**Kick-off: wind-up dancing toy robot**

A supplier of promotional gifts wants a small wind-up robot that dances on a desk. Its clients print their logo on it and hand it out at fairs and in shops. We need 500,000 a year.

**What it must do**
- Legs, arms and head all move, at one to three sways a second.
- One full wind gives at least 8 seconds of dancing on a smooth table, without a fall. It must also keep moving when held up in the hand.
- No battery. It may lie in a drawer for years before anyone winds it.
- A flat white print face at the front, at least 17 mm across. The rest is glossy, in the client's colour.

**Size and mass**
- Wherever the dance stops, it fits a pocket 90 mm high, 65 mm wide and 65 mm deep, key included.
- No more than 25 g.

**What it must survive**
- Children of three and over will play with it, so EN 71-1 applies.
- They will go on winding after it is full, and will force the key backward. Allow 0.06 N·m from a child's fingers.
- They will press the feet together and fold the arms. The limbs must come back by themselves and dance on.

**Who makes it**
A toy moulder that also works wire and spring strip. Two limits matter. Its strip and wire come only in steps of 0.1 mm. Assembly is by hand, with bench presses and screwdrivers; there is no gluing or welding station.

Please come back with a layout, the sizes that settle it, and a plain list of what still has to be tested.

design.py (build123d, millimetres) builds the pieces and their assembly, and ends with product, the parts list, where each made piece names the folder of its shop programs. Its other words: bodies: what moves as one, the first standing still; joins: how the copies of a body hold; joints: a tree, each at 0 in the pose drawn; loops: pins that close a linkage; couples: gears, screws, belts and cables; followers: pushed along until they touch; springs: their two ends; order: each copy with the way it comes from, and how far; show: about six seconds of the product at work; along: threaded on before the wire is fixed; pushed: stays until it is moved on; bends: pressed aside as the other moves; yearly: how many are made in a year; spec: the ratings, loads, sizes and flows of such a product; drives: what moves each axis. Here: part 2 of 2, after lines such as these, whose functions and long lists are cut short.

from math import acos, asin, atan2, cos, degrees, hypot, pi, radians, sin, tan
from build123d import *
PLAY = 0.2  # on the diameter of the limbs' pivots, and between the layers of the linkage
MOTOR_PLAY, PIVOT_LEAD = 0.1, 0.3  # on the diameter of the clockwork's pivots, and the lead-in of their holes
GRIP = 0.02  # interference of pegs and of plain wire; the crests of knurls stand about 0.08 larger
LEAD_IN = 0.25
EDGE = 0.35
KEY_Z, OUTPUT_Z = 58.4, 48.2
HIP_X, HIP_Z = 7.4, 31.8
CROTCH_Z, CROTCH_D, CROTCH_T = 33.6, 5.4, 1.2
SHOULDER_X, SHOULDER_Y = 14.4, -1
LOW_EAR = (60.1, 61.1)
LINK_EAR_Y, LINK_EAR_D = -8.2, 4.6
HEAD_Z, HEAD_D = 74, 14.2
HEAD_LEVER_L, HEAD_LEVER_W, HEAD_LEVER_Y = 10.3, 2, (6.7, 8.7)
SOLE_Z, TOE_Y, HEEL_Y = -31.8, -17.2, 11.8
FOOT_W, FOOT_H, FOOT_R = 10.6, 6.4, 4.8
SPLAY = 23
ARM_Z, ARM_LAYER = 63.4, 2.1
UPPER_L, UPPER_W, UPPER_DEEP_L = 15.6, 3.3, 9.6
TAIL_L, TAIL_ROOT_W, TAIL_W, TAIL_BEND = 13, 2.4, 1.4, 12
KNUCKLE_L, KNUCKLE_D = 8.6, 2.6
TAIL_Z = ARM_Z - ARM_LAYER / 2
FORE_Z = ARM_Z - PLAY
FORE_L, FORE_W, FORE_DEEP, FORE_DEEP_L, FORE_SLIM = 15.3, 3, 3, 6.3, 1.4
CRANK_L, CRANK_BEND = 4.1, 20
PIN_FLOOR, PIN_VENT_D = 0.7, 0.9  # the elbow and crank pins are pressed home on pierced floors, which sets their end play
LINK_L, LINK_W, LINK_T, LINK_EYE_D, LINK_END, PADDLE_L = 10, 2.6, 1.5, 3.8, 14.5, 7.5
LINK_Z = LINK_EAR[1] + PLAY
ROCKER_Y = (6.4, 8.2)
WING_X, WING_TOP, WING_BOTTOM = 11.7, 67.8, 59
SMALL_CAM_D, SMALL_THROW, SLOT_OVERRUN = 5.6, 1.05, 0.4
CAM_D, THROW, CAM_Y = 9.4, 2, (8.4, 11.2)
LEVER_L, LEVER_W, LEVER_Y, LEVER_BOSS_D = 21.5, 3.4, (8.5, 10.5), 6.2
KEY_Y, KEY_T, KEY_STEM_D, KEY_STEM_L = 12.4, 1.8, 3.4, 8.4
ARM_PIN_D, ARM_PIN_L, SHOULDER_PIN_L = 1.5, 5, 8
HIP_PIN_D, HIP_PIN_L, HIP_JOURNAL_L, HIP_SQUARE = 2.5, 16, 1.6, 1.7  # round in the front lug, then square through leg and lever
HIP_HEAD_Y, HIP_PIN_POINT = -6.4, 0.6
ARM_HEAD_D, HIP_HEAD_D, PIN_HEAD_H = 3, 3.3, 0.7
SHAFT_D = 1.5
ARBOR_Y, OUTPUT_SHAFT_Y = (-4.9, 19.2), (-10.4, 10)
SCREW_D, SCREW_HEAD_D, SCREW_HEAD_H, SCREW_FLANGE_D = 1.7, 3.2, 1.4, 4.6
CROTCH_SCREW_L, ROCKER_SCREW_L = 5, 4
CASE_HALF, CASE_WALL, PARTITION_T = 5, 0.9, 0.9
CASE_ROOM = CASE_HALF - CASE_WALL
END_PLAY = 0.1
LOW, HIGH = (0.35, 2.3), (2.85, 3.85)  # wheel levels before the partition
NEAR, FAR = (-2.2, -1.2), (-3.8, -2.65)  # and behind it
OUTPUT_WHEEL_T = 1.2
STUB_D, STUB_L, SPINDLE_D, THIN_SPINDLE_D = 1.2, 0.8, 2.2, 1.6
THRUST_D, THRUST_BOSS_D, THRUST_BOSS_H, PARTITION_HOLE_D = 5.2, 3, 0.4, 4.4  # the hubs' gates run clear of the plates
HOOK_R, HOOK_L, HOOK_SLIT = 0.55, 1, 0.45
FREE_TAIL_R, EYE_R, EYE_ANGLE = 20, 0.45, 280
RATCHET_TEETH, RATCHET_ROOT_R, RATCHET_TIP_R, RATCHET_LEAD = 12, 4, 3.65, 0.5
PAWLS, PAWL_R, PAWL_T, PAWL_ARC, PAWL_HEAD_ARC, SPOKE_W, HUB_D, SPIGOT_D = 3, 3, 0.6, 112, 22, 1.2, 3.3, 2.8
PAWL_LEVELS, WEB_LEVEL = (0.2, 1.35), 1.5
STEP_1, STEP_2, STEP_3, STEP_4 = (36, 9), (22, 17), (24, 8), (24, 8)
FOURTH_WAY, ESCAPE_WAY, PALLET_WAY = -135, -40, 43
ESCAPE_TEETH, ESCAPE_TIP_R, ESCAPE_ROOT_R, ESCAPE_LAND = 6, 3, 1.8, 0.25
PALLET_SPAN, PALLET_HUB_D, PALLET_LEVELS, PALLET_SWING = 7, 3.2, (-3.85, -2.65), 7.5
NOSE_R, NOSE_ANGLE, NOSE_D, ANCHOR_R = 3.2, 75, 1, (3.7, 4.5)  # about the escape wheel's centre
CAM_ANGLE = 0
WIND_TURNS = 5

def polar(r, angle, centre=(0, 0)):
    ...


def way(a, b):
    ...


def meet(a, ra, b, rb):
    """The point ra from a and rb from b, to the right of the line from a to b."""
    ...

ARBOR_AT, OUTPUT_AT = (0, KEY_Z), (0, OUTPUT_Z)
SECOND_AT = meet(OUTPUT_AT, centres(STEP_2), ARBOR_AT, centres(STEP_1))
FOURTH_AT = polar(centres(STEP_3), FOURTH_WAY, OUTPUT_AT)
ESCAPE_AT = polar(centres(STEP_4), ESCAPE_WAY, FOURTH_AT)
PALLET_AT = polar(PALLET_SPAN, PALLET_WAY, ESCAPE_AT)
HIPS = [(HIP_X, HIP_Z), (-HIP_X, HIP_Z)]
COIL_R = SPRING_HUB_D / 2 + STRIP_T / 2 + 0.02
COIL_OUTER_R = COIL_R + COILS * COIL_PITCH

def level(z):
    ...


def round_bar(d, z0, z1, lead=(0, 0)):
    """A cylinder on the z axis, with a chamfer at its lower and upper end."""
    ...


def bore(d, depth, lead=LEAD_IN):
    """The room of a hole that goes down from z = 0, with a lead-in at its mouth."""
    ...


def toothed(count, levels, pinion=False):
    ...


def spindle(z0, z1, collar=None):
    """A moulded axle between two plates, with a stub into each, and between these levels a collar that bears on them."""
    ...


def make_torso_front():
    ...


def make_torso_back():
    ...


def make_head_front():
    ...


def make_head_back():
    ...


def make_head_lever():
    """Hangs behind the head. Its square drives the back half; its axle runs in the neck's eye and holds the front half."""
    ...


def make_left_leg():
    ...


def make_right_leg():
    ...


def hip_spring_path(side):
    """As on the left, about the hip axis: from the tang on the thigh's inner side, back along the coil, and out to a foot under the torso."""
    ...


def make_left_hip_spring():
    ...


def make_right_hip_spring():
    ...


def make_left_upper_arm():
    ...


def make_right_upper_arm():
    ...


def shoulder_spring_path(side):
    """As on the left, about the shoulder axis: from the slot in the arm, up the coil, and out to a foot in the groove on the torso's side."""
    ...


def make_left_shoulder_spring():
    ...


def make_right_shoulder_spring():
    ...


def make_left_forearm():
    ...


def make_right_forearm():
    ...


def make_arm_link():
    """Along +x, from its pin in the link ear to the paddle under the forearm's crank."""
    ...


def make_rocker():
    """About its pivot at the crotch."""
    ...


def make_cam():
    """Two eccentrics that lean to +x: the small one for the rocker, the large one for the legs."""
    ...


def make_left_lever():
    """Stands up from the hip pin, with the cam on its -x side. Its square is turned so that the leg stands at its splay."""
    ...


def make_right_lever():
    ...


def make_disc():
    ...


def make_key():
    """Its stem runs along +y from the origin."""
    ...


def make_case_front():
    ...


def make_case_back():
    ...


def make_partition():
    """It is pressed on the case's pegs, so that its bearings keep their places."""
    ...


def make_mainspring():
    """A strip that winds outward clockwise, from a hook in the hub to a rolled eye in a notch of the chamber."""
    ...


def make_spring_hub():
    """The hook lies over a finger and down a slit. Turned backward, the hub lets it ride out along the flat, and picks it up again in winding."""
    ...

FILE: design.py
def make_pawl_ring():
    """Three springy pawls that push clockwise, and slip over the ratchet while the key winds. Its spigot seats on the spring hub."""
    inner, outer, tip = PAWL_R - PAWL_T / 2, PAWL_R + PAWL_T / 2, RATCHET_ROOT_R - 0.04
    with BuildSketch(mode=Mode.PRIVATE) as pawl:
        with BuildLine():
            CenterArc((0, 0), inner, 0, PAWL_ARC)
            Line(polar(inner, PAWL_ARC), polar(outer, PAWL_ARC))
            CenterArc((0, 0), outer, PAWL_HEAD_ARC, PAWL_ARC - PAWL_HEAD_ARC)
            Polyline(polar(outer, PAWL_HEAD_ARC), polar(tip - 0.04, 3), (tip, 0), (inner, 0))
        make_face()
        with Locations(Rot(0, 0, PAWL_ARC)):
            Rectangle(PAWL_R, SPOKE_W, align=(Align.MIN, Align.MAX))
    with BuildPart() as ring:
        with BuildSketch(level(PAWL_LEVELS[0])):
            Circle(HUB_D / 2)
            with PolarLocations(0, PAWLS):
                add(pawl.sketch)
        extrude(amount=PAWL_LEVELS[1] - PAWL_LEVELS[0])
        add(round_bar(HUB_D, PAWL_LEVELS[1], WEB_LEVEL - END_PLAY / 2))
        add(round_bar(SPIGOT_D, -PARTITION_T - END_PLAY, PAWL_LEVELS[0]))
        with Locations(Pos(0, 0, -PARTITION_T - END_PLAY) * Rot(180, 0, 0)):
            add(bore(SHAFT_D - GRIP, CASE_ROOM, lead=0.15), mode=Mode.SUBTRACT)
    return ring.part


def make_ratchet_wheel():
    """The ratchet lies inside its teeth, with a cone at the mouth that folds the pawls in."""
    with BuildPart() as wheel:
        add(toothed(STEP_1[0], LOW))
        add(round_bar(THRUST_D, LOW[1], CASE_ROOM - END_PLAY - THRUST_BOSS_H))
        with BuildSketch():
            Polygon(*[polar(r, 360 * k / RATCHET_TEETH) for k in range(RATCHET_TEETH) for r in (RATCHET_TIP_R, RATCHET_ROOT_R)], align=None)
        extrude(amount=WEB_LEVEL, mode=Mode.SUBTRACT)
        with BuildSketch(level(LOW[0])):
            Circle(RATCHET_TIP_R + RATCHET_LEAD)
        extrude(amount=2 * RATCHET_LEAD, taper=45, mode=Mode.SUBTRACT)
        add(round_bar(SHAFT_D + MOTOR_PLAY, 0, CASE_ROOM), mode=Mode.SUBTRACT)
    return wheel.part


def make_second_wheel():
    with BuildPart() as wheel:
        add(spindle(0, CASE_ROOM, (HIGH[1], CASE_ROOM - END_PLAY)))
        add(toothed(STEP_1[1], (END_PLAY, HIGH[0]), pinion=True))
        add(toothed(STEP_2[0], HIGH))
    return wheel.part


def make_output_wheel():
    with BuildPart() as wheel:
        add(round_bar(THRUST_D, END_PLAY, LOW[0]))
        add(toothed(STEP_3[0], (LOW[0], LOW[0] + OUTPUT_WHEEL_T)))
        add(toothed(STEP_2[1], (LOW[0] + OUTPUT_WHEEL_T, CASE_ROOM - END_PLAY), pinion=True))
        with Locations(Pos(0, 0, END_PLAY) * Rot(180, 0, 0)):
            add(bore(SHAFT_D - GRIP, CASE_ROOM), mode=Mode.SUBTRACT)
    return wheel.part


def make_fourth_wheel():
    with BuildPart() as wheel:
        add(spindle(-CASE_ROOM, CASE_ROOM, (END_PLAY - CASE_ROOM, NEAR[0])))
        add(toothed(STEP_3[1], (NEAR[1], LOW[0] + OUTPUT_WHEEL_T + 2 * END_PLAY), pinion=True))
        # The front shoulder bears halfway down the lead-in of its hole
        add(round_bar(THIN_SPINDLE_D, NEAR[1], CASE_ROOM + PIVOT_LEAD / 2 - END_PLAY))
        add(toothed(STEP_4[0], NEAR))
    return wheel.part


def make_escape_wheel():
    pitch, land = 360 / ESCAPE_TEETH, degrees(ESCAPE_LAND / 2 / ESCAPE_TIP_R)
    tooth = [(ESCAPE_TIP_R, -land), (ESCAPE_TIP_R, land), (ESCAPE_ROOT_R, pitch / 2 - 2 * land), (ESCAPE_ROOT_R, pitch / 2 + 2 * land)]
    with BuildPart() as wheel:
        add(spindle(-CASE_ROOM, -PARTITION_T, (END_PLAY - CASE_ROOM, FAR[0])))
        add(toothed(STEP_4[1], (FAR[1], -PARTITION_T - END_PLAY), pinion=True))
        with BuildSketch(level(FAR[0])):
            Polygon(*[polar(r, k * pitch + angle) for k in range(ESCAPE_TEETH) for r, angle in tooth], align=None)
        extrude(amount=FAR[1] - FAR[0])
    return wheel.part


def make_pallet():
    """An anchor over two and a half teeth of the escape wheel, which throws it to and fro; its inertia sets the tempo."""
    wheel, (inner, outer) = (-PALLET_SPAN, 0), ANCHOR_R
    shoulder = 58  # where an arm's back leaves the circle about the wheel
    with BuildPart() as pallet:
        add(spindle(-CASE_ROOM, -PARTITION_T))
        with BuildSketch(level(PALLET_LEVELS[0])):
            with BuildLine():
                CenterArc(wheel, inner, 0, NOSE_ANGLE)
                Line(polar(inner, NOSE_ANGLE, wheel), polar(outer, NOSE_ANGLE, wheel))
                CenterArc(wheel, outer, shoulder, NOSE_ANGLE - shoulder)
                Line(polar(outer, shoulder, wheel), polar(PALLET_HUB_D / 2, 65))
                CenterArc((0, 0), PALLET_HUB_D / 2, 0, 65)
                mirror(about=Plane.XZ)
            make_face()
            for angle in (NOSE_ANGLE, -NOSE_ANGLE):
                with Locations(polar((NOSE_R + outer - NOSE_D / 2) / 2, angle, wheel)):
                    SlotCenterToCenter(outer - NOSE_D / 2 - NOSE_R, NOSE_D, rotation=angle)
        extrude(amount=PALLET_LEVELS[1] - PALLET_LEVELS[0])
    return pallet.part


# Steel pins and shafts

def pin(d, length, head_d, point=LEAD_IN):
    """The origin is under the head, and the shank points to -z."""
    with BuildPart(mode=Mode.PRIVATE) as headed:
        add(round_bar(head_d, 0, PIN_HEAD_H))
        fillet(headed.edges().sort_by(Axis.Z)[-1], EDGE)
        add(round_bar(d, -length, 0, (point, 0)))
    return headed.part


def make_arm_pin():
    return pin(ARM_PIN_D, ARM_PIN_L, ARM_HEAD_D)


def make_shoulder_pin():
    return pin(ARM_PIN_D, SHOULDER_PIN_L, ARM_HEAD_D)


def make_hip_pin():
    """Its square keys the leg to the lever."""
    with BuildPart() as hip_pin:
        add(pin(HIP_PIN_D, HIP_PIN_L, HIP_HEAD_D, HIP_PIN_POINT))
        with BuildSketch(level(-HIP_JOURNAL_L)):
            Circle(HIP_PIN_D)
            Rectangle(HIP_SQUARE, HIP_SQUARE, mode=Mode.SUBTRACT)
        extrude(amount=-HIP_PIN_L, mode=Mode.SUBTRACT)
    return hip_pin.part


def make_arbor():
    return round_bar(SHAFT_D, -ARBOR_Y[1], -ARBOR_Y[0], (LEAD_IN, LEAD_IN))


def make_output_shaft():
    return round_bar(SHAFT_D, -OUTPUT_SHAFT_Y[1], -OUTPUT_SHAFT_Y[0], (LEAD_IN, LEAD_IN))


# Bought pieces

def tapping_screw(length, flange=0):
    with BuildPart(mode=Mode.PRIVATE) as screw:
        add(round_bar(SCREW_HEAD_D, 0, SCREW_HEAD_H))
        fillet(screw.edges().sort_by(Axis.Z)[-1], 0.7)
        add(round_bar(SCREW_D, -length, 0, (0.5, 0)))
        if flange:
            add(round_bar(flange, 0, 0.4))
        with BuildSketch(level(SCREW_HEAD_H)):
            Rectangle(1.9, 0.5)
            Rectangle(0.5, 1.9)
        extrude(amount=-0.9, mode=Mode.SUBTRACT)
    return screw.part


def make_crotch_screw():
    return tapping_screw(CROTCH_SCREW_L)


def make_rocker_screw():
    return tapping_screw(ROCKER_SCREW_L, SCREW_FLANGE_D)



def rocker_lean(cam):
    x, z = polar(SMALL_THROW, cam, OUTPUT_AT)
    return degrees(atan2(x, z - CROTCH_Z))


def head_roll(cam):
    lean = rocker_lean(cam)
    return degrees(asin((HEAD_Z - CROTCH_Z) * sin(radians(lean)) / HEAD_LEVER_L)) - lean


def lever_lean(side, cam, throw=THROW):
    """How far a lever leans inward from upright when it lies on the cam."""
    x, z = polar(throw, cam, OUTPUT_AT)
    dx, dz = HIP_X - side * x, z - HIP_Z
    return degrees(atan2(dx, dz) - asin((CAM_D + LEVER_W) / 2 / hypot(dx, dz)))


def splay(side, cam):
    return SPLAY + lever_lean(side, cam) - lever_lean(side, cam, 0)


def shoulder_swing(side, cam):
    """How far an upper arm points outward, with the knuckle of its tail against the wing."""
    lean = radians(side * rocker_lean(cam))
    x = WING_X / cos(lean) + (TAIL_Z - CROTCH_Z) * tan(lean) + ARM_LAYER / 2 * abs(tan(lean)) + KNUCKLE_D / 2
    return degrees(asin((SHOULDER_X - x) / KNUCKLE_L)) + TAIL_BEND


def arm_points(side, cam):
    """Elbow and crank pin in plan."""
    elbow = polar(UPPER_L, shoulder_swing(side, cam) - 90, (SHOULDER_X, SHOULDER_Y))
    return elbow, meet(elbow, CRANK_L, (SHOULDER_X, LINK_EAR_Y), LINK_L)


def sole_edge(side):
    """The inner edge of a sole, on which the toy stands."""
    x, z = polar(hypot(FOOT_W / 2, SOLE_Z), way((0, 0), (-FOOT_W / 2, SOLE_Z)) + splay(side, CAM_ANGLE), HIPS[0])
    return side * x, z


def in_mesh(angle, count, at, other_count, other_at):
    """The angle of a gear whose teeth lie in the gaps of one that stands at angle."""
    line = way(at, other_at)
    return line + 180 + 180 / other_count - (angle - line) * count / other_count


CLOSED_SPLAY = degrees(asin(-HIP_X / hypot(FOOT_W / 2, SOLE_Z)) + atan2(FOOT_W / 2, -SOLE_Z))  # the soles' inner edges meet
TORSO_LEAN = -way(sole_edge(-1), sole_edge(1))
TORSO = Pos(0, 0, -(Rot(0, -TORSO_LEAN, 0) * Pos(sole_edge(1)[0], 0, sole_edge(1)[1])).position.Z) * Rot(0, -TORSO_LEAN, 0)

FOURTH_ANGLE = in_mesh(PALLET_WAY, STEP_4[1], ESCAPE_AT, STEP_4[0], FOURTH_AT)
OUTPUT_ANGLE = in_mesh(FOURTH_ANGLE, STEP_3[1], FOURTH_AT, STEP_3[0], OUTPUT_AT)
SECOND_ANGLE = in_mesh(OUTPUT_ANGLE, STEP_2[1], OUTPUT_AT, STEP_2[0], SECOND_AT)
RATCHET_ANGLE = in_mesh(SECOND_ANGLE, STEP_1[1], SECOND_AT, STEP_1[0], ARBOR_AT)


def facing(at, angle=0, y=0):
    """The place of a piece drawn from the front, on the fore-and-aft axis through at = (x, z), turned anticlockwise."""
    return TORSO * Pos(at[0], y, at[1]) * Rot(90, 0, 0) * Rot(0, 0, angle)


def upright(side, at, z, angle=0):
    """The place of a piece on the upright axis through at = (x, y) of the left side."""
    return TORSO * Pos(side * at[0], at[1], z) * Rot(0, 0, side * angle)


def leg_place(side):
    return TORSO * Pos(side * HIP_X, 0, HIP_Z) * Rot(0, -side * splay(side, CAM_ANGLE), 0)


def upper_arm_place(side):
    return upright(side, (SHOULDER_X, SHOULDER_Y), ARM_Z, shoulder_swing(side, CAM_ANGLE))


def forearm_place(side):
    elbow, crank = arm_points(side, CAM_ANGLE)
    return upright(side, elbow, FORE_Z, way(elbow, crank) - 90 + CRANK_BEND)


def link_place(side):
    pivot = (SHOULDER_X, LINK_EAR_Y)
    return upright(side, pivot, LINK_Z, way(pivot, arm_points(side, CAM_ANGLE)[1])) * Rot(0, 0, 90 - 90 * side)


SIDES = {"left": 1, "right": -1}
FROM_BELOW = Rot(180, 0, 0)
HEAD = facing((0, HEAD_Z), head_roll(CAM_ANGLE), SHOULDER_Y)

if __name__ == "__main__":
    arm_link, arm_pin, shoulder_pin, hip_pin = make_arm_link(), make_arm_pin(), make_shoulder_pin(), make_hip_pin()
    elbow_pins = [upright(s, arm_points(s, CAM_ANGLE)[0], FORE_Z - FORE_DEEP + PIN_FLOOR + ARM_PIN_L) for s in SIDES.values()]
    crank_pins = [upright(s, arm_points(s, CAM_ANGLE)[1], FORE_Z - PIN_FLOOR - ARM_PIN_L) * FROM_BELOW for s in SIDES.values()]
    link_pins = [upright(s, (SHOULDER_X, LINK_EAR_Y), LINK_Z + LINK_T - ARM_PIN_L) * FROM_BELOW for s in SIDES.values()]
    assembly = Compound(children=[
        TORSO * make_torso_front(),  # Torso front-1
        TORSO * make_torso_back(),  # Torso back-1
        facing((0, CROTCH_Z), 45, -CROTCH_T) * make_crotch_screw(),  # Crotch screw-1
        facing((0, 0)) * make_case_front(),  # Motor case front-1
        facing((0, 0)) * make_partition(),  # Motor partition-1
        facing((0, 0)) * make_case_back(),  # Motor case back-1
        facing(ARBOR_AT, 0, (PARTITION_T + CASE_ROOM) / 2) * make_mainspring(),  # Mainspring-1
        facing(ARBOR_AT) * make_arbor(),  # Arbor-1
        facing(ARBOR_AT) * make_spring_hub(),  # Spring hub-1
        facing(ARBOR_AT, RATCHET_ANGLE) * make_pawl_ring(),  # Pawl ring-1
        TORSO * Pos(0, KEY_Y, KEY_Z) * make_key(),  # Key-1
        facing(ARBOR_AT, RATCHET_ANGLE) * make_ratchet_wheel(),  # Ratchet wheel-1
        facing(SECOND_AT, SECOND_ANGLE) * make_second_wheel(),  # Second wheel-1
        facing(OUTPUT_AT, OUTPUT_ANGLE) * make_output_wheel(),  # Output wheel-1
        facing(FOURTH_AT, FOURTH_ANGLE) * make_fourth_wheel(),  # Fourth wheel-1
        facing(ESCAPE_AT, PALLET_WAY) * make_escape_wheel(),  # Escape wheel-1
        facing(PALLET_AT, PALLET_WAY) * make_pallet(),  # Pallet-1
        facing(OUTPUT_AT) * make_output_shaft(),  # Output shaft-1
        facing(OUTPUT_AT) * make_disc(),  # Belly disc-1
        facing(OUTPUT_AT, CAM_ANGLE) * make_cam(),  # Cam-1
        facing((0, CROTCH_Z), -rocker_lean(CAM_ANGLE)) * make_rocker(),  # Rocker-1
        facing((0, CROTCH_Z), 0, ROCKER_Y[1] + PLAY) * FROM_BELOW * make_rocker_screw(),  # Rocker screw-1
        HEAD * make_head_front(),  # Head front-1
        HEAD * make_head_back(),  # Head back-1
        HEAD * make_head_lever(),  # Head lever-1
        leg_place(1) * make_left_leg(),  # Left leg-1
        leg_place(-1) * make_right_leg(),  # Right leg-1
        facing(HIPS[0], lever_lean(1, CAM_ANGLE)) * make_left_lever(),  # Left leg lever-1
        facing(HIPS[1], -lever_lean(-1, CAM_ANGLE)) * make_right_lever(),  # Right leg lever-1
        *[facing((s * HIP_X, HIP_Z), s * splay(s, CAM_ANGLE), HIP_HEAD_Y) * hip_pin for s in SIDES.values()],  # Hip pin
        facing(HIPS[0]) * make_left_hip_spring(),  # Left hip spring-1
        facing(HIPS[1]) * make_right_hip_spring(),  # Right hip spring-1
        upper_arm_place(1) * make_left_upper_arm(),  # Left upper arm-1
        upper_arm_place(-1) * make_right_upper_arm(),  # Right upper arm-1
        upright(1, (SHOULDER_X, SHOULDER_Y), ARM_Z) * make_left_shoulder_spring(),  # Left shoulder spring-1
        upright(-1, (SHOULDER_X, SHOULDER_Y), ARM_Z) * make_right_shoulder_spring(),  # Right shoulder spring-1
        forearm_place(1) * make_left_forearm(),  # Left forearm-1
        forearm_place(-1) * make_right_forearm(),  # Right forearm-1
        *[link_place(s) * arm_link for s in SIDES.values()],  # Arm link
        *[upright(s, (SHOULDER_X, SHOULDER_Y), LOW_EAR[0]) * FROM_BELOW * shoulder_pin for s in SIDES.values()],  # Shoulder pin
        *[place * arm_pin for place in elbow_pins + crank_pins + link_pins],  # Arm pin
    ])


def point(x, y, z):
    return list((TORSO * Pos(x, y, z)).position)


def plan_point(side, at, z):
    return point(side * at[0], at[1], z)


def axis_point(at, y=0):
    return point(at[0], y, at[1])


def shoulder_spring_tip(side, end):
    tip = shoulder_spring_path(side) @ end
    return plan_point(side, (SHOULDER_X + tip.X, SHOULDER_Y + tip.Y), ARM_Z + tip.Z)


def hip_spring_tip(side, end):
    tip = hip_spring_path(side) @ end
    return point(side * (HIP_X + tip.X), -tip.Z, HIP_Z + tip.Y)


def made(name, material, finish, **words):
    return {name: {"folder": name.lower().replace(" ", "_"), "material": material, "finish": finish, **words}}


def hinge(name, on, moves, at, axis, **words):
    return {"name": name, "type": "hinge", "on": on, "moves": moves, "at": at, "axis": axis, **words}


def swing(angle):
    values = [angle(cam) - angle(CAM_ANGLE) for cam in range(0, 360, 2)]
    return [round(min(values) - 0.5, 1), round(max(values) + 0.5, 1)]


def put(copies, coming, travel):
    return {"put": copies, "from": coming, "travel": travel}


FORWARD, BACKWARD = [0, -1, 0], [0, 1, 0]
UP = [-sin(radians(TORSO_LEAN)), 0, cos(radians(TORSO_LEAN))]
DOWN = [-v for v in UP]
BLUE, WHITE, PALE, NICKEL = "#1226c8 plastic", "white plastic", "#e4e2da plastic", "nickel"
ACETAL, WIRE, HARD_WIRE = "acetal (POM)", "cold-heading steel C10C", "bolt steel 23MnB4"
BLUE_PIECES = ["Torso front", "Torso back", "Head front", "Head back", "Head lever", "Left leg", "Right leg", "Left leg lever", "Right leg lever",
               "Left upper arm", "Right upper arm", "Left forearm", "Right forearm", "Arm link", "Rocker", "Key"]
ACETAL_PIECES = ["Motor case front", "Motor partition", "Motor case back", "Spring hub", "Ratchet wheel", "Output wheel", "Escape wheel"]
NYLON_PIECES = ["Pawl ring", "Second wheel", "Fourth wheel"]
SPRINGS = ["Mainspring", "Left shoulder spring", "Right shoulder spring", "Left hip spring", "Right hip spring"]
pieces = {}
for names, material, finish in [(BLUE_PIECES, "ABS", BLUE), (["Belly disc"], "ABS", WHITE), (ACETAL_PIECES, ACETAL, PALE), (NYLON_PIECES, "PA6", WHITE),
                                (["Cam"], ACETAL, BLUE), (["Pallet"], "zinc", "zinc"), (["Arbor", "Output shaft", "Hip pin"], HARD_WIRE, NICKEL),
                                (["Shoulder pin", "Arm pin"], WIRE, NICKEL), (SPRINGS, "stainless spring steel 301", "stainless steel")]:
    for name in names:
        pieces |= made(name, material, finish)
for name in ["Pawl ring", *SPRINGS]:
    pieces[name]["flexible"] = True

product = {
    "name": "Wind-up dancing toy robot",
    "yearly": 500000,
    "pieces": {
        **pieces,
        "Crotch screw": {"bought": f"TAPPING {SCREW_D}x{CROTCH_SCREW_L}", "finish": NICKEL},
        "Rocker screw": {"bought": f"washer-head tapping screw {SCREW_D} x {ROCKER_SCREW_L}, cross recess", "material": WIRE, "finish": NICKEL, "grams": 0.17,
                         "threads": [{"male": True, "d": SCREW_D, "pitch": -0.75, "from": [0, 0, 0], "to": [0, 0, -ROCKER_SCREW_L]}]},
    },
    "bodies": {
        "torso": ["Torso front-1"],
        "arbor": ["Arbor-1", "Spring hub-1", "Pawl ring-1", "Key-1"],
        "ratchet wheel": ["Ratchet wheel-1"],
        "second wheel": ["Second wheel-1"],
        "output": ["Output shaft-1", "Output wheel-1", "Cam-1", "Belly disc-1"],
        "fourth wheel": ["Fourth wheel-1"],
        "escape wheel": ["Escape wheel-1"],
        "pallet": ["Pallet-1"],
        "rocker": ["Rocker-1"],
        "head": ["Head front-1", "Head back-1", "Head lever-1"],
        "left leg": ["Left leg-1", "Hip pin-1", "Left leg lever-1"],
        "right leg": ["Right leg-1", "Hip pin-2", "Right leg lever-1"],
        "left upper arm": ["Left upper arm-1"],
        "right upper arm": ["Right upper arm-1"],
        "left forearm": ["Left forearm-1", "Arm pin-1", "Arm pin-3"],
        "right forearm": ["Right forearm-1", "Arm pin-2", "Arm pin-4"],
        "left link": ["Arm link-1", "Arm pin-5"],
        "right link": ["Arm link-2", "Arm pin-6"],
    },
    "joins": [[a, b, "press"] for a, b in [
        ("Torso back-1", "Torso front-1"), ("Motor case back-1", "Motor case front-1"),
        ("Motor case back-1", "Motor partition-1"), ("Motor case back-1", "Torso back-1"),
        ("Arbor-1", "Spring hub-1"), ("Arbor-1", "Pawl ring-1"), ("Arbor-1", "Key-1"),
        ("Output shaft-1", "Output wheel-1"), ("Output shaft-1", "Cam-1"), ("Output shaft-1", "Belly disc-1"),
        ("Head back-1", "Head front-1"), ("Head lever-1", "Head back-1"), ("Head lever-1", "Head front-1"),
        ("Hip pin-1", "Left leg-1"), ("Hip pin-1", "Left leg lever-1"), ("Hip pin-2", "Right leg-1"), ("Hip pin-2", "Right leg lever-1"),
        ("Shoulder pin-1", "Torso front-1"), ("Shoulder pin-2", "Torso front-1"),
        ("Arm pin-1", "Left forearm-1"), ("Arm pin-3", "Left forearm-1"), ("Arm pin-2", "Right forearm-1"), ("Arm pin-4", "Right forearm-1"),
        ("Arm pin-5", "Arm link-1"), ("Arm pin-6", "Arm link-2"),
    ]],
    "joints": [
        hinge("dance", "torso", "output", axis_point(OUTPUT_AT), BACKWARD),
        hinge("second wheel", "torso", "second wheel", axis_point(SECOND_AT), BACKWARD),
        hinge("ratchet wheel", "torso", "ratchet wheel", axis_point(ARBOR_AT), BACKWARD),
        # Five turns from run down wind the mainspring; after them the key turns on, and the strip's eye slips from notch to notch.
        hinge("wind", "ratchet wheel", "arbor", axis_point(ARBOR_AT), FORWARD, range=[0, 360 * WIND_TURNS], holds_by=["Pawl ring-1", "Ratchet wheel-1"]),
        hinge("fourth wheel", "torso", "fourth wheel", axis_point(FOURTH_AT), BACKWARD),
        hinge("escape wheel", "torso", "escape wheel", axis_point(ESCAPE_AT, -FAR[1]), BACKWARD),
        hinge("pallet", "torso", "pallet", axis_point(PALLET_AT, -FAR[1]), FORWARD, range=[-PALLET_SWING, PALLET_SWING]),
        hinge("rocker", "torso", "rocker", axis_point((0, CROTCH_Z), sum(ROCKER_Y) / 2), BACKWARD, range=swing(rocker_lean)),
        hinge("neck", "torso", "head", axis_point((0, HEAD_Z), SHOULDER_Y), FORWARD, range=swing(head_roll)),
        # The cam ends a leg's splay, and a hand can close both legs against their springs until the feet meet.
        # The arms have the ranges of the dance; a hand can fold them further
        *[joint for name, s in SIDES.items() for joint in [
            hinge(f"{name} hip", "torso", f"{name} leg", axis_point((s * HIP_X, HIP_Z)), [0, -s, 0],
                  range=[round(CLOSED_SPLAY - splay(s, CAM_ANGLE), 1), swing(lambda cam: splay(s, cam))[1]]),
            hinge(f"{name} shoulder", "torso", f"{name} upper arm", point(s * SHOULDER_X, SHOULDER_Y, ARM_Z), [s * v for v in UP],
                  range=swing(lambda cam: shoulder_swing(s, cam))),
            hinge(f"{name} elbow", f"{name} upper arm", f"{name} forearm", plan_point(s, arm_points(s, CAM_ANGLE)[0], ARM_Z), [s * v for v in UP],
                  range=swing(lambda cam: way(*arm_points(s, cam)) - shoulder_swing(s, cam))),
            hinge(f"{name} link", "torso", f"{name} link", point(s * SHOULDER_X, LINK_EAR_Y, LINK_Z), [s * v for v in UP],
                  range=swing(lambda cam: way((SHOULDER_X, LINK_EAR_Y), arm_points(s, cam)[1]))),
        ]],
    ],
    # The mainspring gives 6.5 N mm at its full five turns and 4.4 at half, and the dance asks 0.44 of the output at most.
    # It makes some 19 turns in 10 seconds, slowing from 2.4 to 1.3 a second.
    # There is no motor or controller: the drive is the clockwork, whose spring acts between these two pieces
    "drives": [{"joint": "dance", "by": ["Motor case back-1", "Arbor-1"], "rated": 0.00052, "peak": 0.00086, "speed": 720}],
    "couples": [
        {"follows": "second wheel", "drive": "dance", "ratio": -STEP_2[1] / STEP_2[0], "between": ["Second wheel-1", "Output wheel-1"]},
        {"follows": "ratchet wheel", "drive": "second wheel", "ratio": -STEP_1[1] / STEP_1[0], "between": ["Ratchet wheel-1", "Second wheel-1"]},
        {"follows": "fourth wheel", "drive": "dance", "ratio": -STEP_3[0] / STEP_3[1], "between": ["Fourth wheel-1", "Output wheel-1"]},
        {"follows": "escape wheel", "drive": "fourth wheel", "ratio": -STEP_4[0] / STEP_4[1], "between": ["Escape wheel-1", "Fourth wheel-1"]},
    ],
    "loops": [
        {"type": "slot", "between": ["rocker", "output"], "at": axis_point(polar(SMALL_THROW, CAM_ANGLE, OUTPUT_AT), sum(ROCKER_Y) / 2), "axis": BACKWARD,
         "along": [sin(radians(rocker_lean(CAM_ANGLE) - TORSO_LEAN)), 0, cos(radians(rocker_lean(CAM_ANGLE) - TORSO_LEAN))]},
        {"type": "slot", "between": ["rocker", "head"], "at": axis_point(polar(HEAD_LEVER_L, head_roll(CAM_ANGLE) - 90, (0, HEAD_Z)), sum(HEAD_LEVER_Y) / 2), "axis": BACKWARD,
         "along": [sin(radians(rocker_lean(CAM_ANGLE) - TORSO_LEAN)), 0, cos(radians(rocker_lean(CAM_ANGLE) - TORSO_LEAN))]},
        *[{"between": [f"{name} link", f"{name} forearm"], "at": plan_point(s, arm_points(s, CAM_ANGLE)[1], LINK_Z + LINK_T / 2), "axis": UP} for name, s in SIDES.items()],
    ],
    "followers": [
        {"joint": "pallet", "between": ["Pallet-1", "Escape wheel-1"], "pushed": True},
        *[{"joint": f"{name} hip", "between": [f"{name.title()} leg lever-1", "Cam-1"], "toward": 1} for name in SIDES],
        *[{"joint": f"{name} shoulder", "between": [f"{name.title()} upper arm-1", "Rocker-1"], "toward": 1} for name in SIDES],
    ],
    "bends": [["Pawl ring-1", "Ratchet wheel-1"]],
    "springs": [
        {"copy": "Mainspring-1", "from": ["torso", point(COIL_OUTER_R + EYE_R, (PARTITION_T + CASE_ROOM) / 2, KEY_Z + EYE_R)],
         "to": ["arbor", point(COIL_R - 2 * HOOK_R, (PARTITION_T + CASE_ROOM) / 2, KEY_Z - HOOK_L)]},
        *[{"copy": f"{name.title()} shoulder spring-1", "from": ["torso", shoulder_spring_tip(s, 1)], "to": [f"{name} upper arm", shoulder_spring_tip(s, 0)]}
          for name, s in SIDES.items()],
        *[{"copy": f"{name.title()} hip spring-1", "from": ["torso", hip_spring_tip(s, 1)], "to": [f"{name} leg", hip_spring_tip(s, 0)]} for name, s in SIDES.items()],
    ],
    "order": [
        {"group": "arbor", "steps": [{"put": ["Arbor-1"]}, put(["Spring hub-1"], FORWARD, 10)]},
        {"group": "output", "steps": [{"put": ["Output shaft-1"]}, put(["Output wheel-1"], FORWARD, 12)]},
        {"group": "motor", "steps": [
            {"put": ["Motor case back-1"]},
            put(["@arbor"], FORWARD, 24),
            put(["Mainspring-1"], FORWARD, 12),  # it is pushed in from a winder's sleeve
            put(["Pallet-1"], FORWARD, 10),
            put(["Escape wheel-1"], FORWARD, 10),
            put(["Fourth wheel-1"], FORWARD, 12),
            put(["Motor partition-1"], FORWARD, 8),
            put(["Pawl ring-1"], FORWARD, 8),
            put(["Ratchet wheel-1"], FORWARD, 8),
            put(["@output"], FORWARD, 17),
            put(["Second wheel-1"], FORWARD, 12),
            put(["Motor case front-1"], FORWARD, 12),
        ]},
        *[{"group": f"{name} arm", "steps": [{"put": [f"{name.title()} upper arm-1"]}, put([f"{name.title()} shoulder spring-1"], UP, 5)]} for name in SIDES],
        *[{"group": f"{name} leg", "steps": [{"put": [f"{name.title()} leg-1"]}, put([f"{name.title()} hip spring-1"], BACKWARD, 6)]} for name in SIDES],
        {"put": ["Torso back-1"]},
        put(["@motor"], FORWARD, 26),
        put(["Torso front-1"], FORWARD, 15),
        put(["Crotch screw-1"], FORWARD, 12),
        put(["Head back-1"], BACKWARD, 14),
        put(["Head front-1"], FORWARD, 12),
        put(["Rocker-1"], BACKWARD, 15),
        put(["Rocker screw-1"], BACKWARD, 8),
        put(["Cam-1"], BACKWARD, 15),
        put(["Belly disc-1"], FORWARD, 8),
        # A leg goes in at its slack splay and is turned down to its lever, which lies in a nest on the cam. The pin drives the leg
        # against the lever's hub, and stops on the floor of the lever's square
        *[step for k, (name, s) in enumerate(SIDES.items()) for step in [
            put([f"{name.title()} leg lever-1"], BACKWARD, 8), put([f"@{name} leg"], [s, 0, -0.5], 15), put([f"Hip pin-{k + 1}"], FORWARD, 18)]],
        # As an arm slides between its ears, the torso's edge turns the spring's free leg back and into its groove
        *[step for k, (name, s) in enumerate(SIDES.items()) for step in [
            put([f"@{name} arm"], list((upper_arm_place(s) * Rot(0, 0, 180 - s * TAIL_BEND)).y_axis.direction), 20), put([f"Shoulder pin-{k + 1}"], DOWN, 16)]],
        put(["Arm link-1", "Arm link-2"], FORWARD, 12),
        put(["Arm pin-5", "Arm pin-6"], DOWN, 8),  # until their tips meet the anvil that backs the links
        put(["Left forearm-1", "Right forearm-1"], FORWARD, 12),
        put(["Arm pin-1", "Arm pin-2"], UP, 8),
        put(["Arm pin-3", "Arm pin-4"], DOWN, 8),
        put(["Head lever-1"], BACKWARD, 15),
        put(["Key-1"], BACKWARD, 10),
    ],
    "show": [{"move": {"wind": 360}, "seconds": 1.25}, {"move": {"dance": 2160}, "seconds": 4.5, "steady": True},
             {"move": {"dance": 2180}, "seconds": 0.75, "steady": True}],
    "spec": {"grams": 22, "size": [None, None, 80], "loads": [{"joint": "wind", "newton_metres": 0.06}]},
}
